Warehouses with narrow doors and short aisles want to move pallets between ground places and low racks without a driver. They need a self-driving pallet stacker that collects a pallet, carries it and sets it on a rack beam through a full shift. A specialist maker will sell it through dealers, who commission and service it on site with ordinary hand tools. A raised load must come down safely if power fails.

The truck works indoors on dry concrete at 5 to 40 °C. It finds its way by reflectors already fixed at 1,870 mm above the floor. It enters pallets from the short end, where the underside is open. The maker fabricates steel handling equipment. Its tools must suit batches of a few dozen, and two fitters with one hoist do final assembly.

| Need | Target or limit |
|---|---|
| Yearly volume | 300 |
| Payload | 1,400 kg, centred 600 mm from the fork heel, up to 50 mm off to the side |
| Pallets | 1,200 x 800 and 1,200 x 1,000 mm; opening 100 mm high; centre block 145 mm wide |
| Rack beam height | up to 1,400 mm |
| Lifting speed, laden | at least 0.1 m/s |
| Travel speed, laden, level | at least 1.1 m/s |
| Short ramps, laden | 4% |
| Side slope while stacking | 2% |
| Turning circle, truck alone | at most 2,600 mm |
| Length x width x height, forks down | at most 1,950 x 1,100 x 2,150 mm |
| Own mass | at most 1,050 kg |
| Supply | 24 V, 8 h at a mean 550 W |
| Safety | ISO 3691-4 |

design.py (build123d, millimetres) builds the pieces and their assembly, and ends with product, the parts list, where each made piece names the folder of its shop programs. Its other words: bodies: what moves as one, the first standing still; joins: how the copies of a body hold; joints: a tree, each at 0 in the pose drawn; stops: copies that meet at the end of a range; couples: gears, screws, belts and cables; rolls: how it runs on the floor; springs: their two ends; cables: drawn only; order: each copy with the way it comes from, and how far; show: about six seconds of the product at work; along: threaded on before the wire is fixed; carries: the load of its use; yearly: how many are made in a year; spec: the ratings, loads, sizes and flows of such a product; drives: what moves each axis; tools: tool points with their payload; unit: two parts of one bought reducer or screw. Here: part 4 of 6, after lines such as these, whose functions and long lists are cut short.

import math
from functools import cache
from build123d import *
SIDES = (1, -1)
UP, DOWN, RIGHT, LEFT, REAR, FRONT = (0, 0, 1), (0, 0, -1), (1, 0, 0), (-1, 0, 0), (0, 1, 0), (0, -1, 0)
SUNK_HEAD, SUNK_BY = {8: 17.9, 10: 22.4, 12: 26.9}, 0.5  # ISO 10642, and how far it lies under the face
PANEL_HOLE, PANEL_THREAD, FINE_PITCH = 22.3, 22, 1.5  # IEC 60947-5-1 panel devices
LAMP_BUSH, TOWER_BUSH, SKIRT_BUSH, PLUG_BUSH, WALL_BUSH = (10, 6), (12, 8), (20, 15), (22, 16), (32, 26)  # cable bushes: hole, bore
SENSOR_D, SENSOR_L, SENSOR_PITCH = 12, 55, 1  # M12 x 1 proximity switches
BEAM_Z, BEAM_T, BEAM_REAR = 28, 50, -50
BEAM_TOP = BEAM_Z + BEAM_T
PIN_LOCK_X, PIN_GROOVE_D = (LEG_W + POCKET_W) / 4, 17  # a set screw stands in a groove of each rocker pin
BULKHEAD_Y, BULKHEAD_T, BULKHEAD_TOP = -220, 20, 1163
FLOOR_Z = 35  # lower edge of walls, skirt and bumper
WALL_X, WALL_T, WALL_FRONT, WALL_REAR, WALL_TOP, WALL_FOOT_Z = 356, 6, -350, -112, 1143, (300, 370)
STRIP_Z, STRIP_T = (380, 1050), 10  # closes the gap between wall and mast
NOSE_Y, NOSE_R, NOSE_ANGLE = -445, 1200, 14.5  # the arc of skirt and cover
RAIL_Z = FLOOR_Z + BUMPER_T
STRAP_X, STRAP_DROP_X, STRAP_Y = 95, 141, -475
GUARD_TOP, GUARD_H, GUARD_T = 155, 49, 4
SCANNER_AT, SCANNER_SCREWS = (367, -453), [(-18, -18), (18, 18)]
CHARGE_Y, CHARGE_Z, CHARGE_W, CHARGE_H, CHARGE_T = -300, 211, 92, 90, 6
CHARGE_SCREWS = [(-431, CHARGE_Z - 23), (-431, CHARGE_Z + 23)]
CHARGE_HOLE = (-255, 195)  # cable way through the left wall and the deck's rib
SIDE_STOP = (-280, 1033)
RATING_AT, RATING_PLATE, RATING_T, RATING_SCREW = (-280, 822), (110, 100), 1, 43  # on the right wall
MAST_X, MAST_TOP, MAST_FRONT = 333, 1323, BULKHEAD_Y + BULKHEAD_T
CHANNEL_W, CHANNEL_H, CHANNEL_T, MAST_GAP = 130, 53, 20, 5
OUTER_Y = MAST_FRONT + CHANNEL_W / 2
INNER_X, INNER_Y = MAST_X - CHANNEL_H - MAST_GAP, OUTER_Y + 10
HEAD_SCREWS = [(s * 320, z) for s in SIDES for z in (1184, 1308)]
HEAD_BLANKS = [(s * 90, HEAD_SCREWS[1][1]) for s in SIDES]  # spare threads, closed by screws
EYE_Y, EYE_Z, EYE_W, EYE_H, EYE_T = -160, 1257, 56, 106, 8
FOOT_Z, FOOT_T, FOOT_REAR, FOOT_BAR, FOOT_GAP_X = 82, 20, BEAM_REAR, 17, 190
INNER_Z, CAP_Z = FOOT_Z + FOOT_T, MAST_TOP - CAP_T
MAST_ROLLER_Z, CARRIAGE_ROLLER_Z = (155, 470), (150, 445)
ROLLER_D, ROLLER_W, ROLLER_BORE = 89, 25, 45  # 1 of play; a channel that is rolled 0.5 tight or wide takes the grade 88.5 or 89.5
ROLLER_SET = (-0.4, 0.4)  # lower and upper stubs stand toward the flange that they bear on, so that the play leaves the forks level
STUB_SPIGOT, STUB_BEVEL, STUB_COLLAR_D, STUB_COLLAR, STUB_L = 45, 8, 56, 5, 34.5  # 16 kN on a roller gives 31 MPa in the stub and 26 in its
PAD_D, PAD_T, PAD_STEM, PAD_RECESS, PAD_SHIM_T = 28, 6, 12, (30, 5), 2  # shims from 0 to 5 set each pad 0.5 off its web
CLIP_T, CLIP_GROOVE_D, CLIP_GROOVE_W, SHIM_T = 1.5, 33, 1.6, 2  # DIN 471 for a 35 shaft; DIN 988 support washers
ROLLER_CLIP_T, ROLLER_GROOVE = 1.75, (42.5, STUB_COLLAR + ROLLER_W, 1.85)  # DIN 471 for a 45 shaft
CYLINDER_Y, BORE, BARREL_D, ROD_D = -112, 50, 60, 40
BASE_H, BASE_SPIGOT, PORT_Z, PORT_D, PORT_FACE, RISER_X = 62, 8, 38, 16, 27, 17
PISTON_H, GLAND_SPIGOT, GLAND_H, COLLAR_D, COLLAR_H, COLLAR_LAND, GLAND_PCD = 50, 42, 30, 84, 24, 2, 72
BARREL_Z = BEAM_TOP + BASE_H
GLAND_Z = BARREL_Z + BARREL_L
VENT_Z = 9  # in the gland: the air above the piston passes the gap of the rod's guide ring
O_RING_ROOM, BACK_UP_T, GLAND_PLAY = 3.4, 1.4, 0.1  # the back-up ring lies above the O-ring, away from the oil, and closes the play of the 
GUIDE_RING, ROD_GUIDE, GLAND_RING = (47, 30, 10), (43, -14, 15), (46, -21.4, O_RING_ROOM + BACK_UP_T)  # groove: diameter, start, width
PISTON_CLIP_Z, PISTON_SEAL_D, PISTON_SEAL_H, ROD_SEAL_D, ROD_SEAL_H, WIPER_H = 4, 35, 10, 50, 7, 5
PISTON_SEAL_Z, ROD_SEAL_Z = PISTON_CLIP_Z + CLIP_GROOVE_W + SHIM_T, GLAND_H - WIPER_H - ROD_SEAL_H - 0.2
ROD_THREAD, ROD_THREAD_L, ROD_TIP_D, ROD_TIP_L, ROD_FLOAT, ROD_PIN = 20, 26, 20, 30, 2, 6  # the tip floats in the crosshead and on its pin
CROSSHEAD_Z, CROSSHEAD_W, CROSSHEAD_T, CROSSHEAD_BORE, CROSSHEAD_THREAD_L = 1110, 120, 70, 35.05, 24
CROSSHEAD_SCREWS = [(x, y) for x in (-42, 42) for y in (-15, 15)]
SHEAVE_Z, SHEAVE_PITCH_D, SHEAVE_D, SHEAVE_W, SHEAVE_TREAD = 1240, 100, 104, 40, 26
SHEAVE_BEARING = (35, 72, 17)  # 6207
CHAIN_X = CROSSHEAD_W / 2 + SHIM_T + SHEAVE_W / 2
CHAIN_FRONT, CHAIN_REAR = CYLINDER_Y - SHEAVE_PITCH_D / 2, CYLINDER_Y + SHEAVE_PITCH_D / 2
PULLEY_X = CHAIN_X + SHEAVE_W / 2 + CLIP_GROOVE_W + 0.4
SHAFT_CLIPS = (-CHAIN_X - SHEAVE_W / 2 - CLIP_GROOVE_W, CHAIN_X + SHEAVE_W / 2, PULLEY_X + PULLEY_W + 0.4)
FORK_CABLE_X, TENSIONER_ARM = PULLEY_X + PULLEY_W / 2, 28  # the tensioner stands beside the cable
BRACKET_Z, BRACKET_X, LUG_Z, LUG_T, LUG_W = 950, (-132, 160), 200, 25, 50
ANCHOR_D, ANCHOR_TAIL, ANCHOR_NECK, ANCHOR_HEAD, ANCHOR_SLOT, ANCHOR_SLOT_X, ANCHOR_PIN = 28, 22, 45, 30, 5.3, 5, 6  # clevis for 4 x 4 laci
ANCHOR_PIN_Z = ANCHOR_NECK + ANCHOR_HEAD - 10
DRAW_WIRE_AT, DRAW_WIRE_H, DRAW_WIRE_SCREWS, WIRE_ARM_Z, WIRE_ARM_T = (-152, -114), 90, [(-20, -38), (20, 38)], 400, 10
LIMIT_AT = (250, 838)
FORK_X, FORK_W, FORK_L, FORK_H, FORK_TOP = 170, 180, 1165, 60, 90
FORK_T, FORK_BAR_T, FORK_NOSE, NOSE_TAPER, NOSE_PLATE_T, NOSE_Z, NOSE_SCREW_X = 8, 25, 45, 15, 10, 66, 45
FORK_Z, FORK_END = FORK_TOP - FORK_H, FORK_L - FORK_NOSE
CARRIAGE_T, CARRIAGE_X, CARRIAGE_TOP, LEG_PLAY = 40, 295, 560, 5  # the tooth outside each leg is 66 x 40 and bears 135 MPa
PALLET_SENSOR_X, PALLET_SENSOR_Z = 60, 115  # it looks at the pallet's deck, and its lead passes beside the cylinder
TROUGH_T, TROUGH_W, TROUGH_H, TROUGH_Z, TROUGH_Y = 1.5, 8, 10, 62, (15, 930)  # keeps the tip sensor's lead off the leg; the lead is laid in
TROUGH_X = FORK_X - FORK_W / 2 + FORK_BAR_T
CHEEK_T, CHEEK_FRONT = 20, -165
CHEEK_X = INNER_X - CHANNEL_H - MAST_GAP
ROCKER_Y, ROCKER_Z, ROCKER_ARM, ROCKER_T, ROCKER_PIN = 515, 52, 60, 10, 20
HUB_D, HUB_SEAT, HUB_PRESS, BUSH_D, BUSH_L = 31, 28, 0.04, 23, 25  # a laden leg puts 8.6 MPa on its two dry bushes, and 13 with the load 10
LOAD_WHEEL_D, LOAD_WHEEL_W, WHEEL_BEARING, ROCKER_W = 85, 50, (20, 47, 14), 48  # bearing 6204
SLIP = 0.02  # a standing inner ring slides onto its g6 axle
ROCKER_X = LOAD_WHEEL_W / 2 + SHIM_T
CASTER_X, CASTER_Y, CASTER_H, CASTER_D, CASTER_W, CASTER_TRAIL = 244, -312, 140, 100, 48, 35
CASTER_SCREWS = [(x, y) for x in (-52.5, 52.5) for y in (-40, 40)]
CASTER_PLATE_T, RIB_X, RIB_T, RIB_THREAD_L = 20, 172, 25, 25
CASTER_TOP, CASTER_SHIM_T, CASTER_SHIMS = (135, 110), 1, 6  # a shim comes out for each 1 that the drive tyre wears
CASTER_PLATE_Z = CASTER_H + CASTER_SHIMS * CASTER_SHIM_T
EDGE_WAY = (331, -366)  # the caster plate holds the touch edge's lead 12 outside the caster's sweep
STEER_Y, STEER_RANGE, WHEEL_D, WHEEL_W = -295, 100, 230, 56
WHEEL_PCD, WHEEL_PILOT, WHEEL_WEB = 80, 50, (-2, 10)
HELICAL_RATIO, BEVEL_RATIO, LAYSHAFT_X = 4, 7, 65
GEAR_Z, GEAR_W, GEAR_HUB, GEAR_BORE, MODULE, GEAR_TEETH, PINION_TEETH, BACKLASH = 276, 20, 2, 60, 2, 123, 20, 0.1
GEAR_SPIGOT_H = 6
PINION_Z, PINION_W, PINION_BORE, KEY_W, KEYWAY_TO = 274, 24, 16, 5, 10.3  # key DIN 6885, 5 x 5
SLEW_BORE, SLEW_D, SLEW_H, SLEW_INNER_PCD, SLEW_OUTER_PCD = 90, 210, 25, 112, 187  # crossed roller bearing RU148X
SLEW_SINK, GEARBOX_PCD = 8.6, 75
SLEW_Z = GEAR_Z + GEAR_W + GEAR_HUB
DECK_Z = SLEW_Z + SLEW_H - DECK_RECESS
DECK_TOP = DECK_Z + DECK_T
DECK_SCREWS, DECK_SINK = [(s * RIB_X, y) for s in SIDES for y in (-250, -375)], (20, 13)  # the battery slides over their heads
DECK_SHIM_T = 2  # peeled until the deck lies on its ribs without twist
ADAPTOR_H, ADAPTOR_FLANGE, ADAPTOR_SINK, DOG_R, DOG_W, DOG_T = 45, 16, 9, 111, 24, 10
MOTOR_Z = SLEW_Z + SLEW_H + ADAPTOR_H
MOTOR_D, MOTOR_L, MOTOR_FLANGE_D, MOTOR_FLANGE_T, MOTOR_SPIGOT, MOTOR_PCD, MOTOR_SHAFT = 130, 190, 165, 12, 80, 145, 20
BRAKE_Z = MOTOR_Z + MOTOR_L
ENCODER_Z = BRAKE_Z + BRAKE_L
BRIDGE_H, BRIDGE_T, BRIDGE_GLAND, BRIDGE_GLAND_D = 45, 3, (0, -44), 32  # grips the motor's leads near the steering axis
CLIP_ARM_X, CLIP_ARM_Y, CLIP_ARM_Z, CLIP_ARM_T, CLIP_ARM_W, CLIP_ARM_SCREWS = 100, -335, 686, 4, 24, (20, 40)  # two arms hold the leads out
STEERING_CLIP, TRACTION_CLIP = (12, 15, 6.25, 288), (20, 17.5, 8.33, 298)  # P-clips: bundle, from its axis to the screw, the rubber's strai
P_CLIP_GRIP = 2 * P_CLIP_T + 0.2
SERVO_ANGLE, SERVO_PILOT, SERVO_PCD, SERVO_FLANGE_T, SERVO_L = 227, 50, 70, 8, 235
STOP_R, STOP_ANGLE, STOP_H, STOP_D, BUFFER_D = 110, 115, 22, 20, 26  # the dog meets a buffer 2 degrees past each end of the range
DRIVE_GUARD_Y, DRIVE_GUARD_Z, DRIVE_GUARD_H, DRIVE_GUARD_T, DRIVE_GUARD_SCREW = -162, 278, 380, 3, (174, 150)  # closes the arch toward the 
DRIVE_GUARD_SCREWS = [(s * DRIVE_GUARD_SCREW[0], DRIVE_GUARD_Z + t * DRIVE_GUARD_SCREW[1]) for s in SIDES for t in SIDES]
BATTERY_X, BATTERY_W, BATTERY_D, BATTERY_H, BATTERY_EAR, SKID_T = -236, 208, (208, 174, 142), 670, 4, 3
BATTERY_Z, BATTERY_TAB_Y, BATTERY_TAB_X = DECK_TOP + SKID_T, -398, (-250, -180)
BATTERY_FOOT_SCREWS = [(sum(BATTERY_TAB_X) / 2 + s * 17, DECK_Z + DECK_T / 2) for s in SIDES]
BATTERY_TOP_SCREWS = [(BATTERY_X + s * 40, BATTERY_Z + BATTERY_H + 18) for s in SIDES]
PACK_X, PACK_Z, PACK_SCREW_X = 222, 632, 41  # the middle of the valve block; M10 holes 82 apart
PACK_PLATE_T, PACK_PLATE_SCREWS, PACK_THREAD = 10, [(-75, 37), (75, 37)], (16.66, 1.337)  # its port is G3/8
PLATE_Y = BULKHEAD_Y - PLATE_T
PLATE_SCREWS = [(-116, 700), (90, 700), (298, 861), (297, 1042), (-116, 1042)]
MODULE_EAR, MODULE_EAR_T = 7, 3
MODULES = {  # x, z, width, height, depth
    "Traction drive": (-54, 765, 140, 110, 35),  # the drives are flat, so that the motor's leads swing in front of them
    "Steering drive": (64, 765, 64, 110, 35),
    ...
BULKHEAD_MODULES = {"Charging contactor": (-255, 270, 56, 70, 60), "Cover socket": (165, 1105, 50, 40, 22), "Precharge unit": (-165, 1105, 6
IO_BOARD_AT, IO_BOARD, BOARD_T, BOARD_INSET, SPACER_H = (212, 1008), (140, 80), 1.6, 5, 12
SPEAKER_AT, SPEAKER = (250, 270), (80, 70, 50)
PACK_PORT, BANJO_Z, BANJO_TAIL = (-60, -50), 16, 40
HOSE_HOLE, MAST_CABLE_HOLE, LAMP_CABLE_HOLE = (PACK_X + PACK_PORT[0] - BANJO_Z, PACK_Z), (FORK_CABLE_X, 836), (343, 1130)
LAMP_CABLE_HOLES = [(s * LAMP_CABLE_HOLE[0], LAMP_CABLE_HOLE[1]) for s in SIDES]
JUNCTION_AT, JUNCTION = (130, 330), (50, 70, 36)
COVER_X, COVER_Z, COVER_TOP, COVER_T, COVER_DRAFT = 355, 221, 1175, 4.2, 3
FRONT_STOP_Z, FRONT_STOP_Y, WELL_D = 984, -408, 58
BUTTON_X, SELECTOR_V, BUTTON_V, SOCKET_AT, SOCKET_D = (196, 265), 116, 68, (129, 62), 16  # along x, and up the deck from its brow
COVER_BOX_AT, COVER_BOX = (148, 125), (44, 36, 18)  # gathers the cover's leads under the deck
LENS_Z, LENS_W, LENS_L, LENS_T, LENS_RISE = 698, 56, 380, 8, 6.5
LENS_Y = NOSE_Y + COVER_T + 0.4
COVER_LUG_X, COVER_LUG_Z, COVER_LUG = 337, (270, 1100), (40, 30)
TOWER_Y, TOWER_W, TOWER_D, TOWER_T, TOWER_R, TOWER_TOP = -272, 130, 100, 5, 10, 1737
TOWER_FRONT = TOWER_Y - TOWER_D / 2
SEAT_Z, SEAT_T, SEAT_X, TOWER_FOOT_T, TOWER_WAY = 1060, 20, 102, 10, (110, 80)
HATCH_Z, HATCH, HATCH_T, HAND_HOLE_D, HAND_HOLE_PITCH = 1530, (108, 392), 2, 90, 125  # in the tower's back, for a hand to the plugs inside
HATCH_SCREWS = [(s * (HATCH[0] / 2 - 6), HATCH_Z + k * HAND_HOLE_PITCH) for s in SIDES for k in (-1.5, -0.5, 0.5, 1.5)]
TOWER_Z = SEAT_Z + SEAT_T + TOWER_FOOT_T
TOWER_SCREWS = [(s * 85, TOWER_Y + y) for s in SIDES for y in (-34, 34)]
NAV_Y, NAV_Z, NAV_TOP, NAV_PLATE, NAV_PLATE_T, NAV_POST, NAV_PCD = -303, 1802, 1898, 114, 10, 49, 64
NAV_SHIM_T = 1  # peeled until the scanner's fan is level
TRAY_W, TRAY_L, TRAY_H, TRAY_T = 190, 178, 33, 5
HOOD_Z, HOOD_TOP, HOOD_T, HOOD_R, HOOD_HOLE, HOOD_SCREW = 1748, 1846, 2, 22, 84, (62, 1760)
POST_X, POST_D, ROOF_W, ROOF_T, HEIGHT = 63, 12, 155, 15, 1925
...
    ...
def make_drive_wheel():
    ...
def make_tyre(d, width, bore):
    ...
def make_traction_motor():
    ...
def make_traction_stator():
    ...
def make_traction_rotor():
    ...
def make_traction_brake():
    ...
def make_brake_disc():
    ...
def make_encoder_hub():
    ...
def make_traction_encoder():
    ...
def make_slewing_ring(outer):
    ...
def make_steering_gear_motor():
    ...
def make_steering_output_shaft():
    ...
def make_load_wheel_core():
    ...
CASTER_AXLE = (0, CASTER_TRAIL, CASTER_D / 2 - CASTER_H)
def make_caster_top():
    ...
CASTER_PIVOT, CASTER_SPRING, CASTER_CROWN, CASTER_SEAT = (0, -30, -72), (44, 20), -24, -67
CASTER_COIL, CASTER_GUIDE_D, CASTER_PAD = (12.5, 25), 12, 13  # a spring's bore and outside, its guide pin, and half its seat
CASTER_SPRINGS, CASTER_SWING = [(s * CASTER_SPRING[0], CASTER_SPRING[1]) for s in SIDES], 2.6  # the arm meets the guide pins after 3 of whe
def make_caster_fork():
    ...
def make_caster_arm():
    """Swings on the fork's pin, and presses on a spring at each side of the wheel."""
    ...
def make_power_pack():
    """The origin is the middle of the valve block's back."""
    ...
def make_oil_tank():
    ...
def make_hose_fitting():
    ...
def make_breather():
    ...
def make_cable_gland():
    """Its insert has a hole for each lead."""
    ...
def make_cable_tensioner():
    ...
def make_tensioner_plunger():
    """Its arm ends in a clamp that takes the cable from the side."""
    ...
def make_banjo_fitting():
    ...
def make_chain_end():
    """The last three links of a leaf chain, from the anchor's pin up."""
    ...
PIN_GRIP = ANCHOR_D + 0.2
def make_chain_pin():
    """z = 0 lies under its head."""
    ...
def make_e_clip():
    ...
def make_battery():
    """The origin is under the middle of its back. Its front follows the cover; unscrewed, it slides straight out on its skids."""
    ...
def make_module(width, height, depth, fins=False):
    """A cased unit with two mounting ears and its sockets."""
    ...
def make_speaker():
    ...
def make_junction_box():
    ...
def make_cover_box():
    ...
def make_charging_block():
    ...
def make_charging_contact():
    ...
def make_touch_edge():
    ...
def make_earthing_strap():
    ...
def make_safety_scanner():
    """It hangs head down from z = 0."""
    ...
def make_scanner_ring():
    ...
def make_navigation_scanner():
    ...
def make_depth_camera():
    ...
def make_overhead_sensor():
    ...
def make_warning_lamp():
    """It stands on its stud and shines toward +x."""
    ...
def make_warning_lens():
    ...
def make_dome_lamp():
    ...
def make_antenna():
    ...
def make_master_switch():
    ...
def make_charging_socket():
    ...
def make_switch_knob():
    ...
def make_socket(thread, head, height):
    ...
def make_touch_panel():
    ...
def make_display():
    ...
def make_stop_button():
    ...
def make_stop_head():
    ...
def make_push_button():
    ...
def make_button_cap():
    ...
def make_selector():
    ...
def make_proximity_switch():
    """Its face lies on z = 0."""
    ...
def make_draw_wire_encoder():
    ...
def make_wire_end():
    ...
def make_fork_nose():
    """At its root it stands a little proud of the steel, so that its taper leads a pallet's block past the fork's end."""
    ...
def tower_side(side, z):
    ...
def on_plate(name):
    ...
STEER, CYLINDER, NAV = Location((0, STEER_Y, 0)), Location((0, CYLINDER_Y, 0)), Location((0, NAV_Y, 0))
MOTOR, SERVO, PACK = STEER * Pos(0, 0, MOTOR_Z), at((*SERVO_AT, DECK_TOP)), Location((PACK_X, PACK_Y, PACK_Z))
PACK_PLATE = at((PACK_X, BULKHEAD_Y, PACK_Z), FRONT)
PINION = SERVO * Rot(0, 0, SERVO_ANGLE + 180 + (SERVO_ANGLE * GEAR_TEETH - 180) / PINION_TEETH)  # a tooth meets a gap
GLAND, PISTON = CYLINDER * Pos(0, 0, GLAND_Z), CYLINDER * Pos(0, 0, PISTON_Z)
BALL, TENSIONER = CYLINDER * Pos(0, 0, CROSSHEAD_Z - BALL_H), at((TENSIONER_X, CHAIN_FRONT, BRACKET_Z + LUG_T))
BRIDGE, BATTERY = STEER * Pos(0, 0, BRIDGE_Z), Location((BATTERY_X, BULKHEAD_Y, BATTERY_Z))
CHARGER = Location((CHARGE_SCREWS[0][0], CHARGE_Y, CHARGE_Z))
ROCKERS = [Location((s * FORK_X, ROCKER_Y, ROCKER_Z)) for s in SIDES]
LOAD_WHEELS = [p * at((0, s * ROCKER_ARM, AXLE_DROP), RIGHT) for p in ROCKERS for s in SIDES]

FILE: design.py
WHEEL_BEARINGS = [p * at((0, 0, s * (LOAD_WHEEL_W / 2 - WHEEL_BEARING[2])), (0, 0, s)) for p in LOAD_WHEELS for s in SIDES]
CASTERS = [Location((s * CASTER_X, CASTER_Y, CASTER_H)) for s in SIDES]
ROLLERS = [at((s * x, y + shift, z), (s, 0, 0)) for x, y, heights in ((INNER_X, OUTER_Y, MAST_ROLLER_Z), (CHEEK_X, INNER_Y, CARRIAGE_ROLLER_Z)) for s in SIDES for shift, z in zip(ROLLER_SET, heights)]
SHEAVE_AXIS = at((0, CYLINDER_Y, SHEAVE_Z), RIGHT)
SHEAVES = [SHEAVE_AXIS * Pos(0, 0, s * CHAIN_X) for s in SIDES]
SHEAVE_BEARINGS = [p * at((0, 0, s * (SHEAVE_W / 2 - SHEAVE_BEARING[2])), (0, 0, s)) for p in SHEAVES for s in SIDES]
ANCHORS = [Location((s * CHAIN_X, y, z + LUG_T)) for y, z in ((CHAIN_FRONT, BRACKET_Z), (CHAIN_REAR, LUG_Z)) for s in SIDES]
CHAIN_PINS = [p * at((ANCHOR_D / 2, 0, ANCHOR_PIN_Z), RIGHT) for p in ANCHORS]
ZERO_Z, LIMIT_Y = GEAR_Z + GEAR_W + 6, INNER_Y - CHANNEL_W / 2 - 2
PROXIMITY = [  # steering zero, top limit, pallet: each with the height of its lock nut
    (STEER * at((*ZERO_AT, ZERO_Z)), DECK_TOP - ZERO_Z),
    (at((LIMIT_AT[0], LIMIT_Y, LIMIT_AT[1]), FRONT), LIMIT_Y - BULKHEAD_Y),
    (at((PALLET_SENSOR_X, -1, PALLET_SENSOR_Z), FRONT), CARRIAGE_T - 1),
]
IO = at((IO_BOARD_AT[0], PLATE_Y - SPACER_H, IO_BOARD_AT[1]), FRONT)
LENS = at((0, LENS_Y, LENS_Z), FRONT)
LIGHT = LENS * Pos(0, 0, -LENS_T - SPACER_H - BOARD_T)
SCANNERS = [Location((s * SCANNER_AT[0], SCANNER_AT[1], GUARD_TOP - GUARD_T), (0, 0, 45 - 45 * s)) for s in SIDES]
STOPS = [at((s * (WALL_X + WALL_T), *SIDE_STOP), (s, 0, 0)) for s in SIDES] + [at((0, FRONT_STOP_Y, FRONT_STOP_Z), FRONT)]
CONTROLS = [CONTROL_FIELD.location * Pos(*p) for p in SELECTORS + BUTTONS]
PENDANT = CONTROL_FIELD.location * Pos(*SOCKET_AT)
LOOM_BOX = CONTROL_FIELD.location * at((*COVER_BOX_AT, -COVER_T - 0.1), DOWN)
COVER_LUGS = [at((s * COVER_LUG_X, BULKHEAD_Y, z), FRONT, (s, 0, 0)) for s in SIDES for z in COVER_LUG_Z]
COVER_LOCKS = [COVER_ROOF.location * Pos(*p) for p in COVER_SCREWS]
CLIP_SEATS = [at((s * CLIP_ARM_X, CLIP_ARM_Y, CLIP_ARM_Z), UP, (s, 0, 0)) for s in SIDES]
CLIPS = [p * Pos(-size[1], 0, 0) for p, size in zip(CLIP_SEATS, (STEERING_CLIP, TRACTION_CLIP))]
MASTER, INLET = tower_side(-1, SWITCH_BOX_Z), tower_side(-1, INLET_Z)
SCREEN, YOKE = at((0, SCREEN_Y, PANEL_Z), FRONT), at((0, TOWER_FRONT, CAMERA_Z), FRONT)
CAMERA = YOKE * Pos(0, 0, CAMERA_OUT) * Rot(CAMERA_TILT, 0, 0)
NAV_POSTS, ROOF_POSTS = corners(2 * NAV_POST, 2 * NAV_POST), corners(2 * POST_X, 2 * POST_X)
HOOD_SCREWS = [NAV * at((s * TRAY_W / 2, t * HOOD_SCREW[0], HOOD_SCREW[1]), (s, 0, 0)) for s in SIDES for t in SIDES]
LAMP_BRACKETS = [at((s * MAST_X, OUTER_Y, SIDE_LAMP_Z), UP, (s, 0, 0)) for s in SIDES]
SENSOR_BRACKETS = [at((s * TOWER_W / 2, TOWER_Y, OVERHEAD_Z), DOWN, (s, 0, 0)) for s in SIDES]
WALL_BUSHES = [at((-WALL_X - WALL_T, *CHARGE_HOLE), LEFT), *(at(p, REAR) for p in upright([HOSE_HOLE, MAST_CABLE_HOLE], MAST_FRONT)), at((0, TOWER_Y, TOWER_TOP + TRAY_T)),
               at((RIB_T / 2 - RIB_X, *CHARGE_HOLE), RIGHT)]
TOWER_BUSHES = [p * at((ANGLE_T, 0, ANGLE_SCREW[1]), RIGHT) for p in SENSOR_BRACKETS] + [at((0, TOWER_FRONT, TOWER_TOP - SPOT_RISE), FRONT)]
PLUG_BUSHES = [at((FORK_CABLE_X, CHAIN_FRONT, BRACKET_Z + LUG_T)), YOKE * Pos(0, 0, YOKE_T)]
BLANKS = [*(tower_side(1, z) for z in BLANK_Z), *(tower_side(s, z) for s in SIDES for z in TOP_BLANK_Z),
          *(at(p, FRONT) for p in upright(FRONT_BLANKS, TOWER_FRONT) + upright(HEAD_BLANKS, BULKHEAD_Y))]
LAMPS = [p * Pos(ANGLE_HOLE, 0, ANGLE_T) for p in LAMP_BRACKETS] + [at((0, SPOT_Y, TOWER_TOP), DOWN, FRONT)]


def placed(piece, places):
    return [place * piece for place in places]


if __name__ == "__main__":
    assembly = Compound(children=[
        # chassis
        Location((0, 0, BEAM_Z)) * make_base_frame(),  # Base frame-1
        Location((0, MAST_FRONT, 0)) * make_bulkhead(),  # Bulkhead-1
        *placed(make_outer_channel(), [at((s * MAST_X, OUTER_Y, BEAM_TOP), UP, (s, 0, 0)) for s in SIDES]),  # Outer channel
        *placed(make_lifting_eye(), [Location((s * (MAST_X + EYE_T / 2), EYE_Y, EYE_Z)) for s in SIDES]),  # Lifting eye
        Location((0, 0, BRACKET_Z)) * make_cylinder_bracket(),  # Cylinder bracket-1
        Location((0, 0, SEAT_Z)) * make_tower_seat(),  # Tower seat-1
        *placed(make_cover_tab(), [Location((x, 0, 0)) for x, _ in COVER_SCREWS]),  # Cover tab
        Location((0, 0, DECK_Z)) * make_drive_deck(),  # Drive deck-1
        *placed(make_ring(13, 24, DECK_SHIM_T), [at(p) for p in level(DECK_SCREWS, DECK_Z - DECK_SHIM_T)]),  # Deck shim
        *placed(make_cap_screw(12, 35), [at(p) for p in level(DECK_SCREWS, DECK_TOP - DECK_SINK[1])]),  # Deck screw
        *placed(make_deck_rib(), [Location((s * RIB_X, 0, 0)) for s in SIDES]),  # Deck rib
        *placed(make_caster_plate(), [at((s * CASTER_X, CASTER_Y, CASTER_PLATE_Z + CASTER_PLATE_T / 2), (0, 0, s), (s, 0, 0)) for s in SIDES]),  # Caster plate
        Location((WALL_X, 0, 0)) * make_right_wall(),  # Right wall-1
        Location((-WALL_X - WALL_T, 0, 0)) * make_left_wall(),  # Left wall-1
        at((WALL_X + WALL_T, *RATING_AT), RIGHT) * make_rating_plate(),  # Rating plate-1
        *placed(make_button_screw(4, 6), [at((WALL_X + WALL_T + RATING_T, *p), RIGHT) for p in RATING_SCREWS]),  # Rating plate screw
        *placed(make_wall_strip(), [Location((s * (WALL_X + MAST_X) / 2, WALL_REAR - STRIP_T, STRIP_Z[0])) for s in SIDES]),  # Wall strip
        Location((0, 0, FLOOR_Z)) * make_skirt(),  # Skirt-1
        Location((0, 0, FLOOR_Z)) * make_bumper_plate(),  # Bumper plate-1
        Location((0, 0, RAIL_Z)) * make_bumper_rail(),  # Bumper rail-1
        Location((0, NOSE_Y, RAIL_Z)) * make_bumper_gusset(),  # Bumper gusset-1
        Location((0, 0, GUARD_TOP)) * make_right_guard(),  # Right guard-1
        Location((0, 0, GUARD_TOP)) * make_left_guard(),  # Left guard-1
        Location((0, CHARGE_Y, 0)) * make_charging_bracket(),  # Charging bracket-1
        Location((0, MAST_FRONT, 0)) * make_mast_head_plate(),  # Mast head plate-1
        *placed(make_button_screw(8, 35), [at(p, FRONT) for p in upright(HEAD_SCREWS, BULKHEAD_Y)]),  # Head plate screw
        Location((0, 0, RAIL_Z)) * make_touch_edge(),  # Touch edge-1
        *placed(make_earthing_strap(), [at((s * STRAP_X, STRAP_Y, FLOOR_Z), UP, (s, 0, 0)) for s in SIDES]),  # Earthing strap
        *placed(make_ring(8.4, 16, 1.6), [at((s * STRAP_X, STRAP_Y, FLOOR_Z - 2), DOWN) for s in SIDES]),  # Strap washer
        *placed(make_cap_screw(8, 10), [at((s * STRAP_X, STRAP_Y, FLOOR_Z - 3.6), DOWN) for s in SIDES]),  # Strap screw
        CHARGER * make_charging_block(),  # Charging block-1
        *placed(make_charging_contact(), [CHARGER * Pos(0, 0, s * 18) for s in SIDES]),  # Charging contact
        *placed(make_button_screw(8, 20), [at(p, FRONT) for p in upright(CHARGE_SCREWS, CHARGE_Y - CHARGE_T)]),  # Charging block screw
        *placed(make_cable_bush(*WALL_BUSH), WALL_BUSHES),  # Wall bush
        *placed(make_cable_bush(*LAMP_BUSH), [at(p, REAR) for p in upright(LAMP_CABLE_HOLES, MAST_FRONT)] + [at((*EDGE_WAY, CASTER_PLATE_Z + CASTER_PLATE_T))]),  # Lamp bush
        *placed(make_drive_guard(), [at((0, MAST_FRONT, DRIVE_GUARD_Z), (0, 0, s), (s, 0, 0)) for s in SIDES]),  # Drive guard
        *placed(make_button_screw(6, 12), [at(p, REAR) for p in upright(DRIVE_GUARD_SCREWS, MAST_FRONT + DRIVE_GUARD_T)]),  # Drive guard screw
        *placed(make_cable_bush(*SKIRT_BUSH), SKIRT_WAYS),  # Skirt bush
        # load wheels and casters
        *placed(make_rocker_plate(), [p * Pos(s * (ROCKER_X + ROCKER_T / 2), 0, 0) for p in ROCKERS for s in SIDES]),  # Rocker plate
        *placed(make_rocker_hub(), [p * at((0, 0, 0), RIGHT) for p in ROCKERS]),  # Rocker hub
        *placed(make_rocker_bush(), [p * at((s * (ROCKER_X + ROCKER_T - 0.5 - BUSH_L), 0, 0), (s, 0, 0), (0, s, 0)) for p in ROCKERS for s in SIDES]),  # Rocker bush
        *placed(make_rocker_pin(), [p * at((0, 0, 0), RIGHT) for p in ROCKERS]),  # Rocker pin
        *placed(make_set_screw(8, 16), [p * Pos(PIN_LOCK_X, 0, PIN_GROOVE_D / 2 + 16) for p in ROCKERS]),  # Rocker set screw
        *placed(make_wheel_axle(), LOAD_WHEELS),  # Wheel axle
        *placed(make_set_screw(5, 12), [p * Pos(s * (ROCKER_X + ROCKER_T / 2), t * ROCKER_ARM, AXLE_DROP + (WHEEL_BEARING[0] - SLIP) / 2 + 12) for p in ROCKERS for s in SIDES for t in SIDES]),  # Axle set screw
        *placed(make_wheel_spacer(), [p * Pos(0, 0, WHEEL_BEARING[2] - LOAD_WHEEL_W / 2) for p in LOAD_WHEELS]),  # Wheel spacer
        *placed(make_load_wheel_core(), LOAD_WHEELS),  # Load wheel
        *placed(make_tyre(LOAD_WHEEL_D, LOAD_WHEEL_W, LOAD_WHEEL_D - 20), LOAD_WHEELS),  # Load wheel tyre
        *placed(make_bearing_ring(*WHEEL_BEARING, False), WHEEL_BEARINGS),  # Wheel bearing inner ring
        *placed(make_bearing_ring(*WHEEL_BEARING, True), WHEEL_BEARINGS),  # Wheel bearing outer ring
        *placed(make_ring(WHEEL_BEARING[0] + 0.1, 28, SHIM_T), [p * Pos(0, 0, WHEEL_BEARING[2]) for p in WHEEL_BEARINGS]),  # Wheel shim
        *placed(make_caster_top(), CASTERS),  # Caster top
        *placed(make_caster_fork(), CASTERS),  # Caster fork
        *placed(make_caster_arm(), CASTERS),  # Caster arm
        *placed(make_ring(*CASTER_COIL, CASTER_CROWN - CASTER_SEAT), [p * at(q) for p in CASTERS for q in level(CASTER_SPRINGS, CASTER_SEAT)]),  # Caster spring
        *placed(make_caster_shim(), [p * Pos(0, 0, k * CASTER_SHIM_T) for p in CASTERS for k in range(CASTER_SHIMS)]),  # Caster shim
        *placed(make_tyre(CASTER_D, CASTER_W, 15.1), [p * at(CASTER_AXLE, RIGHT) for p in CASTERS]),  # Caster wheel
        *placed(make_cap_screw(8, 30), [p * at(q, DOWN) for p in CASTERS for q in level(CASTER_SCREWS, -6)]),  # Caster screw
        # steered drive
        STEER * Pos(0, 0, SLEW_Z) * make_slewing_ring(True),  # Slewing outer ring-1
        STEER * Pos(0, 0, SLEW_Z) * make_slewing_ring(False),  # Slewing inner ring-1
        *placed(make_cap_screw(8, 30), [STEER * at(p, DOWN) for p in level(SLEW_OUTER_SCREWS, SLEW_Z + SLEW_SINK)]),  # Slewing ring screw
        STEER * Pos(0, 0, GEAR_Z) * make_ring_gear(),  # Ring gear-1
        *placed(make_sunk_screw(8, 35), [STEER * at(p, DOWN) for p in level(GEAR_SCREWS, GEAR_Z + SUNK_BY)]),  # Ring gear screw
        STEER * Pos(*ZERO_AT, GEAR_Z + GEAR_W) * make_cap_screw(4, 8),  # Zero target screw-1
        STEER * make_gearbox_housing(),  # Gearbox housing-1
        STEER * make_gearbox_input(),  # Gearbox input pinion-1
        STEER * Pos(LAYSHAFT_X, 0, 0) * make_gearbox_layshaft(),  # Gearbox layshaft-1
        STEER * make_gearbox_output(),  # Gearbox output shaft-1
        *placed(make_ring(LAYSHAFT_BEARING[0] + 0.04, *LAYSHAFT_BEARING[1:]), [STEER * Pos(LAYSHAFT_X, 0, z) for z in LAYSHAFT_BEARING_Z]),  # Layshaft bearing
        *placed(make_ring(OUTPUT_BEARING[0] + 0.04, *OUTPUT_BEARING[1:]), [STEER * WHEEL_AXIS * Pos(0, 0, x) for x in OUTPUT_BEARING_X]),  # Output bearing
        STEER * make_drive_wheel(),  # Drive wheel-1
        STEER * WHEEL_AXIS * make_tyre(WHEEL_D, WHEEL_W, WHEEL_D - 40),  # Drive tyre-1
        *placed(make_cap_screw(10, 22), [STEER * at((WHEEL_WEB[0], y, z), LEFT) for y, z in WHEEL_SCREWS]),  # Wheel screw
        STEER * Pos(0, 0, SLEW_Z + SLEW_H) * make_motor_adaptor(),  # Motor adaptor-1
        *placed(make_cap_screw(8, 40), [STEER * at(p) for p in level(GEARBOX_SCREWS, SLEW_Z + GEAR_SPIGOT_H)]),  # Drive unit screw
        *placed(make_cap_screw(8, 50), [STEER * at(p) for p in level(ADAPTOR_SCREWS, MOTOR_Z - ADAPTOR_SINK)]),  # Adaptor screw
        STEER * Pos(0, 0, MOTOR_Z - DOG_T - 1) * make_stop_dog(),  # Stop dog-1
        *placed(make_steering_stop(), [at(p) for p in level(BUFFERS, DECK_TOP)]),  # Steering stop

        *placed(make_ring(STOP_D, BUFFER_D, STOP_H - 2), [at(p) for p in level(BUFFERS, DECK_TOP)]),  # Steering buffer
        *placed(make_cap_screw(10, 35), [at(p) for p in level(BUFFERS, DECK_TOP + STOP_H)]),  # Steering stop screw
        MOTOR * make_traction_motor(),  # Traction motor-1
        MOTOR * make_traction_stator(),  # Traction stator-1
        MOTOR * make_traction_rotor(),  # Traction rotor-1
        *placed(make_motor_key(), [MOTOR * Pos(0, 0, z) for z in MOTOR_KEY_Z]),  # Motor key
        *placed(make_ring(MOTOR_SHAFT + 0.04, *MOTOR_BEARING[1:]), [MOTOR * Pos(0, 0, z) for z in (MOTOR_SHIELD - MOTOR_BEARING[2], MOTOR_L - MOTOR_SHIELD)]),  # Motor bearing
        *placed(make_cap_screw(8, 25), [MOTOR * at(p) for p in level(MOTOR_SCREWS, MOTOR_FLANGE_T)]),  # Motor screw
        STEER * Pos(0, 0, BRAKE_Z) * make_traction_brake(),  # Traction brake-1
        STEER * Pos(0, 0, BRAKE_Z) * make_brake_disc(),  # Brake disc-1
        STEER * Pos(*BRAKE_SCREWS[0], ENCODER_Z) * make_cap_screw(6, 70),  # Brake screw-1
        *placed(make_ring(6.4, 12, BRIDGE_H), [STEER * at(p) for p in level(BRAKE_SCREWS[1:], ENCODER_Z)]),  # Bridge spacer
        BRIDGE * make_cable_bridge(),  # Cable bridge-1
        *placed(make_cap_screw(6, 120), [BRIDGE * at(p) for p in level(BRAKE_SCREWS[1:], BRIDGE_T)]),  # Bridge screw
        BRIDGE * Pos(*BRIDGE_GLAND, BRIDGE_T) * make_cable_gland(),  # Cable gland-1
        BRIDGE * at((*BRIDGE_GLAND, 0), DOWN) * make_nut(BRIDGE_GLAND_D, 36, 5),  # Gland nut-1
        *placed(make_clip_arm(), [Location((s * CLIP_ARM_X, BULKHEAD_Y, CLIP_ARM_Z)) for s in SIDES]),  # Clip arm
        *placed(make_cap_screw(6, 12), [at(p, FRONT) for p in upright(CLIP_ARM_HOLES, BULKHEAD_Y - CLIP_ARM_T)]),  # Clip arm screw
        CLIPS[0] * make_p_clip_band(STEERING_CLIP),  # Steering clip band-1
        CLIPS[0] * make_p_clip_liner(STEERING_CLIP),  # Steering clip liner-1
        CLIPS[1] * make_p_clip_band(TRACTION_CLIP),  # Traction clip band-1
        CLIPS[1] * make_p_clip_liner(TRACTION_CLIP),  # Traction clip liner-1
        *placed(make_cap_screw(6, 16), [p * at((0, 0, -CLIP_ARM_T), DOWN) for p in CLIP_SEATS]),  # Clip screw
        *placed(make_nut(6, 10, 5.2), [p * Pos(0, 0, P_CLIP_GRIP) for p in CLIP_SEATS]),  # Clip nut
        STEER * Pos(0, 0, ENCODER_Z) * make_traction_encoder(),  # Traction encoder-1
        STEER * Pos(0, 0, ENCODER_Z) * make_encoder_hub(),  # Encoder hub-1
        STEER * at((0, -MOTOR_SHAFT / 2 - 5, ENCODER_Z + ENCODER_SET_Z), FRONT) * make_set_screw(4, 5),  # Encoder set screw-1
        *placed(make_cap_screw(4, 10), [STEER * at(p) for p in level(ENCODER_SCREWS, ENCODER_Z + 3)]),  # Encoder screw
        SERVO * make_steering_gear_motor(),  # Steering gear motor-1
        PINION * make_steering_output_shaft(),  # Steering output shaft-1
        PINION * make_key(),  # Pinion key-1
        PINION * Pos(0, 0, PINION_Z - DECK_TOP) * make_steering_pinion(),  # Steering pinion-1
        PINION * Pos(0, 0, PINION_Z - DECK_TOP - 2) * make_ring(6.6, 22, 2),  # Pinion washer-1
        PINION * at((0, 0, PINION_Z - DECK_TOP - 2), DOWN) * make_cap_screw(6, 16),  # Pinion screw-1
        *placed(make_button_screw(5, 20), [at(p) for p in level(SERVO_SCREWS, DECK_TOP + SERVO_FLANGE_T)]),  # Steering motor screw
        *placed(make_proximity_switch(), [p for p, _ in PROXIMITY[:2]]),  # Proximity switch
        PROXIMITY[2][0] * make_proximity_switch(),  # Pallet sensor-1
        *placed(make_nut(SENSOR_D, 18, 6), [p * Pos(0, 0, z) for p, z in PROXIMITY]),  # Switch nut
        # lift cylinder
        CYLINDER * Pos(0, 0, BEAM_TOP) * make_cylinder_base(),  # Cylinder base-1
        CYLINDER * Pos(0, 0, BARREL_Z) * make_cylinder_barrel(),  # Cylinder barrel-1
        CYLINDER * Pos(0, 0, GLAND_Z - COLLAR_LAND - COLLAR_H) * make_cylinder_collar(),  # Cylinder collar-1
        GLAND * make_cylinder_gland(),  # Cylinder gland-1
        GLAND * Pos(0, 0, GLAND_RING[1] + O_RING_ROOM / 2) * make_o_ring(GLAND_RING[0], 2.5),  # Gland O-ring-1
        GLAND * Pos(0, 0, GLAND_RING[1] + O_RING_ROOM) * make_back_up_ring(GLAND_RING[0], BORE, BACK_UP_T),  # Gland back-up ring-1
        GLAND * Pos(0, 0, ROD_SEAL_Z) * make_ring(ROD_D - 1.2, ROD_SEAL_D, ROD_SEAL_H),  # Rod seal-1
        GLAND * Pos(0, 0, GLAND_H - WIPER_H) * make_ring(ROD_D, ROD_SEAL_D + 0.1, WIPER_H),  # Rod wiper-1
        *placed(make_cap_screw(6, 50), [GLAND * at(p) for p in level(GLAND_SCREWS, GLAND_H)]),  # Gland screw
        PISTON * make_piston(),  # Piston-1
        PISTON * Pos(0, 0, PISTON_SEAL_Z + 0.1) * make_ring(PISTON_SEAL_D, BORE + 1.8, PISTON_SEAL_H),  # Piston seal-1
        PISTON * Pos(0, 0, PISTON_SEAL_Z - SHIM_T) * make_ring(PISTON_SEAL_D + 0.1, 45, SHIM_T),  # Piston washer-1
        PISTON * Pos(0, 0, PISTON_CLIP_Z + 0.05) * make_circlip(),  # Piston circlip-1
        PISTON * Pos(0, 0, GUIDE_RING[1]) * make_guide_ring(GUIDE_RING[0], BORE - 0.04, GUIDE_RING[2]),  # Guide ring-1
        GLAND * Pos(0, 0, ROD_GUIDE[1]) * make_guide_ring(ROD_D + 0.08, ROD_GUIDE[0], ROD_GUIDE[2]),  # Rod guide ring-1
        PISTON * Pos(0, 0, PISTON_H) * make_piston_rod(),  # Piston rod-1
        CYLINDER * at((0, 0, BEAM_Z + SUNK_BY), DOWN) * make_sunk_screw(12, 65),  # Cylinder screw-1
        CYLINDER * at((PORT_FACE, 0, BEAM_TOP + PORT_Z), RIGHT) * make_hose_fitting(),  # Burst valve-1
        GLAND * at((0, -COLLAR_D / 2, VENT_Z), FRONT) * make_breather(),  # Breather-1
        TENSIONER * make_cable_tensioner(),  # Cable tensioner-1
        TENSIONER * make_tensioner_plunger(),  # Tensioner plunger-1
        PACK * make_power_pack(),  # Power pack-1
        PACK * make_oil_tank(),  # Oil tank-1
        PACK * at((*PACK_PORT, 0), LEFT) * make_banjo_fitting(),  # Hose fitting-1
        PACK_PLATE * make_pack_plate(),  # Pack plate-1
        *placed(make_sunk_screw(10, 25), [PACK_PLATE * at((s * PACK_SCREW_X, 0, SUNK_BY), DOWN) for s in SIDES]),  # Power pack screw
        *placed(make_cap_screw(8, 20), [PACK_PLATE * at(p) for p in level(PACK_PLATE_SCREWS, PACK_PLATE_T)]),  # Pack plate screw
        # inner mast
        Location((INNER_X, INNER_Y, INNER_Z)) * make_right_inner_channel(),  # Right inner channel-1
        Location((-INNER_X, INNER_Y, INNER_Z)) * make_left_inner_channel(),  # Left inner channel-1
        at((0, INNER_Y, MAST_TOP), DOWN, LEFT) * make_mast_cap(),  # Mast cap-1
        Location((0, 0, FOOT_Z)) * make_mast_foot(),  # Mast foot-1
        *placed(make_sunk_screw(10, 35), [at(p, DOWN) for p in level(FOOT_SCREWS, FOOT_Z + SUNK_BY)]),  # Foot screw
        *placed(make_roller_stub(), ROLLERS),  # Roller stub
        *placed(make_bearing_ring(ROLLER_BORE, ROLLER_D, ROLLER_W, False), [p * Pos(0, 0, STUB_COLLAR) for p in ROLLERS]),  # Roller inner ring
        *placed(make_bearing_ring(ROLLER_BORE, ROLLER_D, ROLLER_W, True), [p * Pos(0, 0, STUB_COLLAR) for p in ROLLERS]),  # Roller outer ring
        *placed(make_circlip(ROLLER_GROOVE[0], ROLLER_CLIP_T), [p * Pos(0, 0, STUB_COLLAR + ROLLER_W + 0.05) for p in ROLLERS]),  # Roller circlip
        *placed(make_ring(PAD_STEM + 0.3, PAD_D, PAD_SHIM_T), [p * Pos(0, 0, STUB_L - PAD_RECESS[1]) for p in ROLLERS]),  # Pad shim
        *placed(make_wear_pad(), [p * Pos(0, 0, STUB_L - PAD_RECESS[1] + PAD_SHIM_T) for p in ROLLERS]),  # Wear pad
        CYLINDER * Pos(0, 0, CROSSHEAD_Z) * make_crosshead(),  # Crosshead-1
        *placed(make_sunk_screw(10, 40), [CYLINDER * at(p) for p in level(CROSSHEAD_SCREWS, MAST_TOP - SUNK_BY)]),  # Crosshead screw
        BALL * make_ball_washer(),  # Ball washer-1
        BALL * make_ball_seat(),  # Ball seat-1
        CYLINDER * at((0, CROSSHEAD_T / 2, CROSSHEAD_Z + ROD_TIP_L / 2), FRONT) * make_spring_pin(ROD_PIN, CROSSHEAD_T),  # Rod pin-1
        CYLINDER * at((0, (SHEAVE_BEARING[0] - SLIP) / 2 + 16, SHEAVE_Z), REAR) * make_set_screw(10, 16),  # Shaft set screw-1
        SHEAVE_AXIS * make_sheave_shaft(),  # Sheave shaft-1
        *placed(make_ring(SHEAVE_BEARING[0] + 0.1, 45, SHIM_T), [SHEAVE_AXIS * at((0, 0, s * CROSSHEAD_W / 2), (0, 0, s)) for s in SIDES]),  # Sheave shim
        *placed(make_sheave(), SHEAVES),  # Sheave
        *placed(make_sheave_spacer(), [p * Pos(0, 0, SHEAVE_BEARING[2] - SHEAVE_W / 2) for p in SHEAVES]),  # Sheave spacer
        *placed(make_bearing_ring(*SHEAVE_BEARING, False), SHEAVE_BEARINGS),  # Sheave bearing inner ring
        *placed(make_bearing_ring(*SHEAVE_BEARING, True), SHEAVE_BEARINGS),  # Sheave bearing outer ring
        *placed(make_circlip(), [SHEAVE_AXIS * Pos(0, 0, z + 0.05) for z in SHAFT_CLIPS]),  # Shaft circlip
        SHEAVE_AXIS * Pos(0, 0, PULLEY_X) * make_cable_pulley(),  # Cable pulley-1
        *placed(make_chain_anchor(), ANCHORS),  # Chain anchor
        *placed(make_nut(16, 24, 14.8), [p * q for p in ANCHORS for q in (Location(), at((0, 0, -LUG_T), DOWN))]),  # Anchor nut
        *placed(make_chain_end(), [p * Pos(0, 0, ANCHOR_PIN_Z) for p in ANCHORS]),  # Chain end
        *placed(make_chain_pin(), CHAIN_PINS),  # Anchor pin
        *placed(make_e_clip(), [p * Pos(0, 0, -PIN_GRIP - 0.72) for p in CHAIN_PINS]),  # Anchor clip
        at((*DRAW_WIRE_AT, BEAM_TOP)) * make_draw_wire_encoder(),  # Draw wire encoder-1
        *placed(make_cap_screw(5, 12), [at((*DRAW_WIRE_AT, BEAM_TOP)) * at(p) for p in level(DRAW_WIRE_SCREWS, 4)]),  # Draw wire screw
        # carriage
        Location() * make_carriage_plate(),  # Carriage plate-1
        *placed(make_carriage_cheek(), [Location((s * (CHEEK_X - CHEEK_T / 2), 0, 0)) for s in SIDES]),  # Carriage cheek
        *placed(make_chain_lug(), [Location((s * CHAIN_X, CHAIN_REAR, LUG_Z)) for s in SIDES]),  # Chain lug
        at((*DRAW_WIRE_AT, WIRE_ARM_Z)) * make_wire_arm(),  # Wire arm-1
        at((*DRAW_WIRE_AT, WIRE_ARM_Z), DOWN) * make_wire_end(),  # Wire end-1
        at((JUNCTION_AT[0], -CARRIAGE_T, JUNCTION_AT[1]), FRONT) * make_junction_box(),  # Junction box-1
        *placed(make_cap_screw(5, 12), [at(p, FRONT) for p in upright(JUNCTION_SCREWS, -CARRIAGE_T - MODULE_EAR_T)]),  # Junction box screw
        *placed(make_fork_top(), [Location((s * FORK_X, 0, FORK_TOP)) for s in SIDES]),  # Fork top
        *placed(make_fork_bar(), [Location((s * FORK_X + t * (FORK_W - FORK_BAR_T) / 2, 0, 0)) for s in SIDES for t in SIDES]),  # Fork bar
        *placed(make_cable_trough(), [at((s * TROUGH_X, sum(TROUGH_Y) / 2, TROUGH_Z), UP, (s, 0, 0)) for s in SIDES]),  # Cable trough
        *placed(make_fork_end_plate(), [Location((s * FORK_X, FORK_END, 0)) for s in SIDES]),  # Fork end plate
        *placed(make_fork_nose(), [Location((s * FORK_X, FORK_END, NOSE_Z)) for s in SIDES]),  # Fork tip sensor
        *placed(make_cap_screw(5, 20), [at((s * FORK_X + t * NOSE_SCREW_X, FORK_END - NOSE_PLATE_T, NOSE_Z), FRONT) for s in SIDES for t in SIDES]),  # Fork tip screw
        # supply and controls
        BATTERY * make_battery(),  # Battery-1
        *placed(make_cap_screw(8, 14), [at(p, FRONT) for p in upright(BATTERY_FOOT_SCREWS, BATTERY_TAB_Y - BATTERY_EAR) + upright(BATTERY_TOP_SCREWS, BULKHEAD_Y - BATTERY_EAR)]),  # Battery screw
        Location((0, BULKHEAD_Y, 0)) * make_electrical_plate(),  # Electrical plate-1
        *placed(make_cap_screw(6, 16), [at(p, FRONT) for p in upright(PLATE_SCREWS, PLATE_Y)]),  # Electrical plate screw
        on_plate("Traction drive") * make_module(*MODULES["Traction drive"][2:], fins=True),  # Traction drive-1
        on_plate("Steering drive") * make_module(*MODULES["Steering drive"][2:], fins=True),  # Steering drive-1
        on_plate("Main contactor") * make_module(*MODULES["Main contactor"][2:]),  # Main contactor-1
        on_plate("Fuse block") * make_module(*MODULES["Fuse block"][2:]),  # Fuse block-1
        on_plate("Charging contactor") * make_module(*BULKHEAD_MODULES["Charging contactor"][2:]),  # Charging contactor-1
        on_plate("Cover socket") * make_module(*BULKHEAD_MODULES["Cover socket"][2:]),  # Cover socket-1
        on_plate("Precharge unit") * make_module(*BULKHEAD_MODULES["Precharge unit"][2:]),  # Precharge unit-1
        on_plate("Motion monitor") * make_module(*MODULES["Motion monitor"][2:]),  # Motion monitor-1
        on_plate("DC converter") * make_module(*MODULES["DC converter"][2:], fins=True),  # DC converter-1
        on_plate("Battery connector") * make_module(*MODULES["Battery connector"][2:]),  # Battery connector-1
        on_plate("Safety controller") * make_module(*MODULES["Safety controller"][2:]),  # Safety controller-1
        on_plate("Network switch") * make_module(*MODULES["Network switch"][2:]),  # Network switch-1
        on_plate("Navigation computer") * make_module(*MODULES["Navigation computer"][2:], fins=True),  # Navigation computer-1
        at((SPEAKER_AT[0], BULKHEAD_Y, SPEAKER_AT[1]), FRONT) * make_speaker(),  # Speaker-1
        *placed(make_cap_screw(5, 10), [at(p, FRONT) for p in upright(MODULE_SCREWS, PLATE_Y - MODULE_EAR_T)]),  # Module screw
        *placed(make_cap_screw(5, 12), [at(p, FRONT) for p in upright(SPEAKER_SCREWS, BULKHEAD_Y - MODULE_EAR_T)]),  # Speaker screw
        *placed(make_cap_screw(5, 12), [at(p, FRONT) for p in upright(BULKHEAD_MODULE_SCREWS, BULKHEAD_Y - MODULE_EAR_T)]),  # Bulkhead module screw
        IO * make_io_board(),  # IO board-1
        LIGHT * make_light_board(),  # Light board-1
        *placed(make_ring(3.2, 6, SPACER_H), [IO * at(p, DOWN) for p in level(IO_HOLES, 0)] + [LIGHT * at(p) for p in level(LIGHT_HOLES, BOARD_T)]),  # Board spacer
        *placed(make_cap_screw(3, 20), [IO * at(p) for p in level(IO_HOLES, BOARD_T)] + [LIGHT * at(p, DOWN) for p in level(LIGHT_HOLES, 0)]),  # Board screw
        *placed(make_safety_scanner(), SCANNERS),  # Safety scanner
        *placed(make_scanner_ring(), SCANNERS),  # Scanner light ring
        *placed(make_button_screw(5, 12), [p * at(q) for p in SCANNERS for q in level(SCANNER_SCREWS, GUARD_T)]),  # Safety scanner screw
        *placed(make_stop_button(), STOPS),  # Emergency stop button
        *placed(make_stop_head(), STOPS),  # Emergency stop head
        *placed(make_nut(PANEL_THREAD, 27, 5), [p * at((0, 0, -t), DOWN) for p, t in zip(STOPS + CONTROLS, [WALL_T] * 2 + [COVER_T] * 5)]),  # Panel nut
        # cover
        Location() * make_cover(),  # Cover-1
        *placed(make_cover_lug(), COVER_LUGS),  # Cover lug
        *placed(make_ball_catch(), COVER_LUGS),  # Cover catch
        *placed(make_ball_stud(), COVER_LUGS),  # Cover stud
        *placed(make_ring(5.3, 10, 1), COVER_LOCKS),  # Cover washer
        *placed(make_button_screw(5, 16), [p * Pos(0, 0, 1) for p in COVER_LOCKS]),  # Cover screw
        LENS * make_light_lens(),  # Light lens-1
        LOOM_BOX * make_cover_box(),  # Cover box-1
        *placed(make_selector(), CONTROLS[:2]),  # Selector switch
        *placed(make_push_button(), CONTROLS[2:]),  # Push button
        CONTROLS[2] * make_button_cap(),  # Start cap-1
        CONTROLS[3] * make_button_cap(),  # Reset cap-1
        PENDANT * make_socket(SOCKET_D, 20, 4),  # Pendant socket-1
        PENDANT * at((0, 0, -COVER_T), DOWN) * make_nut(SOCKET_D, 20, 4),  # Socket nut-1
        # tower
        Location((0, 0, SEAT_Z + SEAT_T)) * make_tower_foot(),  # Tower foot-1
        Location((0, TOWER_Y, TOWER_Z)) * make_tower_column(),  # Tower column-1
        *placed(make_cap_screw(10, 30), [at(p) for p in level(TOWER_SCREWS, TOWER_Z)]),  # Tower screw
        Location((0, TOWER_FRONT, 0)) * make_screen_back(),  # Screen back-1
        at((0, SCREEN_Y - SCREEN_D, SCREEN_Z), FRONT) * make_screen_housing(),  # Screen housing-1
        Location((0, SCREEN_Y - PEDESTAL_D, PEDESTAL_Z)) * make_screen_pedestal(),  # Screen pedestal-1
        SCREEN * make_touch_panel(),  # Touch panel-1
        SCREEN * make_display(),  # Display-1
        *placed(make_cap_screw(4, 10), [SCREEN * at(p, DOWN) for p in level(PANEL_SCREWS, -SCREEN_BACK_T)]),  # Touch panel screw
        NAV * Pos(0, 0, TOWER_TOP) * make_scanner_tray(),  # Scanner tray-1
        *placed(make_levelling_post(), [NAV * at(p) for p in level(NAV_POSTS, TOWER_TOP + TRAY_T)]),  # Levelling post
        *placed(make_ring(5.3, 10, NAV_SHIM_T), [NAV * at(p) for p in level(NAV_POSTS, NAV_Z - NAV_PLATE_T - NAV_SHIM_T)]),  # Levelling shim
        *placed(make_set_screw(5, 16), [NAV * at(p) for p in level(NAV_POSTS, TOWER_TOP + 16)] + [NAV * at(p, DOWN) for p in level(ROOF_POSTS, HEIGHT - ROOF_T - 9)]),  # Post stud
        NAV * Pos(0, 0, NAV_Z) * make_levelling_plate(),  # Levelling plate-1

        *placed(make_button_screw(5, 20), [NAV * at(p) for p in level(NAV_POSTS, NAV_Z)]),  # Levelling screw
        NAV * Pos(0, 0, NAV_Z) * make_navigation_scanner(),  # Navigation scanner-1
        *placed(make_button_screw(5, 16), [NAV * at(p, DOWN) for p in level(NAV_SCREWS, NAV_Z - NAV_PLATE_T)]),  # Navigation scanner screw
        NAV * Pos(0, 0, HOOD_TOP) * make_scanner_hood(),  # Scanner hood-1
        *placed(make_button_screw(4, 12), HOOD_SCREWS),  # Hood screw
        *placed(make_nut(4, 7, 3.2), [p * at((0, 0, -TRAY_T - HOOD_T), DOWN) for p in HOOD_SCREWS]),  # Hood nut
        *placed(make_roof_post(), [NAV * at(p) for p in level(ROOF_POSTS, HOOD_TOP)]),  # Roof post
        *placed(make_button_screw(5, 10), [NAV * at(p, DOWN) for p in level(ROOF_POSTS, HOOD_TOP - HOOD_T)]),  # Roof post screw
        NAV * Pos(0, 0, HEIGHT - ROOF_T) * make_scanner_roof(),  # Scanner roof-1
        *placed(make_lamp_bracket(), LAMP_BRACKETS + SENSOR_BRACKETS),  # Lamp bracket
        *placed(make_button_screw(5, 8), [p * at((ANGLE_T, s * ANGLE_SCREW[0], ANGLE_SCREW[1]), RIGHT) for p in LAMP_BRACKETS + SENSOR_BRACKETS for s in SIDES]),  # Bracket screw
        *placed(make_warning_lamp(), LAMPS),  # Warning lamp
        *placed(make_warning_lens(), LAMPS),  # Warning lamp lens
        *placed(make_nut(6, 10, 5.2), [p * at((0, 0, -t), DOWN) for p, t in zip(LAMPS, (ANGLE_T, ANGLE_T, TRAY_T))]),  # Lamp nut
        *placed(make_overhead_sensor(), [p * Pos(ANGLE_HOLE, 0, ANGLE_T) for p in SENSOR_BRACKETS]),  # Overhead sensor
        *placed(make_button_screw(6, 10), [p * at((ANGLE_HOLE, 0, 0), DOWN) for p in SENSOR_BRACKETS] + [CAMERA * at((s * (CAMERA_W / 2 + YOKE_T), 0, 0), (s, 0, 0)) for s in SIDES]),  # Sensor screw
        YOKE * make_camera_yoke(),  # Camera yoke-1
        *placed(make_button_screw(5, 8), [YOKE * Pos(s * YOKE_SCREW_X, 0, YOKE_T) for s in SIDES]),  # Yoke screw
        CAMERA * make_depth_camera(),  # Depth camera-1
        *placed(make_dome_lamp(), [tower_side(s, GREEN_Z) for s in SIDES]),  # Signal lamp
        *placed(make_antenna(), [tower_side(s, ANTENNA_Z) for s in SIDES]),  # Antenna
        MASTER * make_master_switch(),  # Master switch-1
        MASTER * make_switch_knob(),  # Master switch knob-1
        INLET * make_charging_socket(),  # Charging socket-1
        *placed(make_cap_screw(5, 12), [p * at(q) for p in (MASTER, INLET) for q in level(BOX_SCREWS, BOX_FLOOR)]),  # Tower box screw
        at((0, TOWER_Y + TOWER_D / 2, HATCH_Z), REAR) * make_tower_hatch(),  # Tower hatch-1
        *placed(make_button_screw(4, 8), [at(p, REAR) for p in upright(HATCH_SCREWS, TOWER_Y + TOWER_D / 2 + HATCH_T)]),  # Hatch screw
        tower_side(1, SERVICE_Z) * make_socket(FITTING_D, 28, 9),  # Service socket-1
        *placed(make_cable_bush(*TOWER_BUSH), TOWER_BUSHES),  # Tower bush
        *placed(make_cable_bush(*PLUG_BUSH), PLUG_BUSHES),  # Plug bush
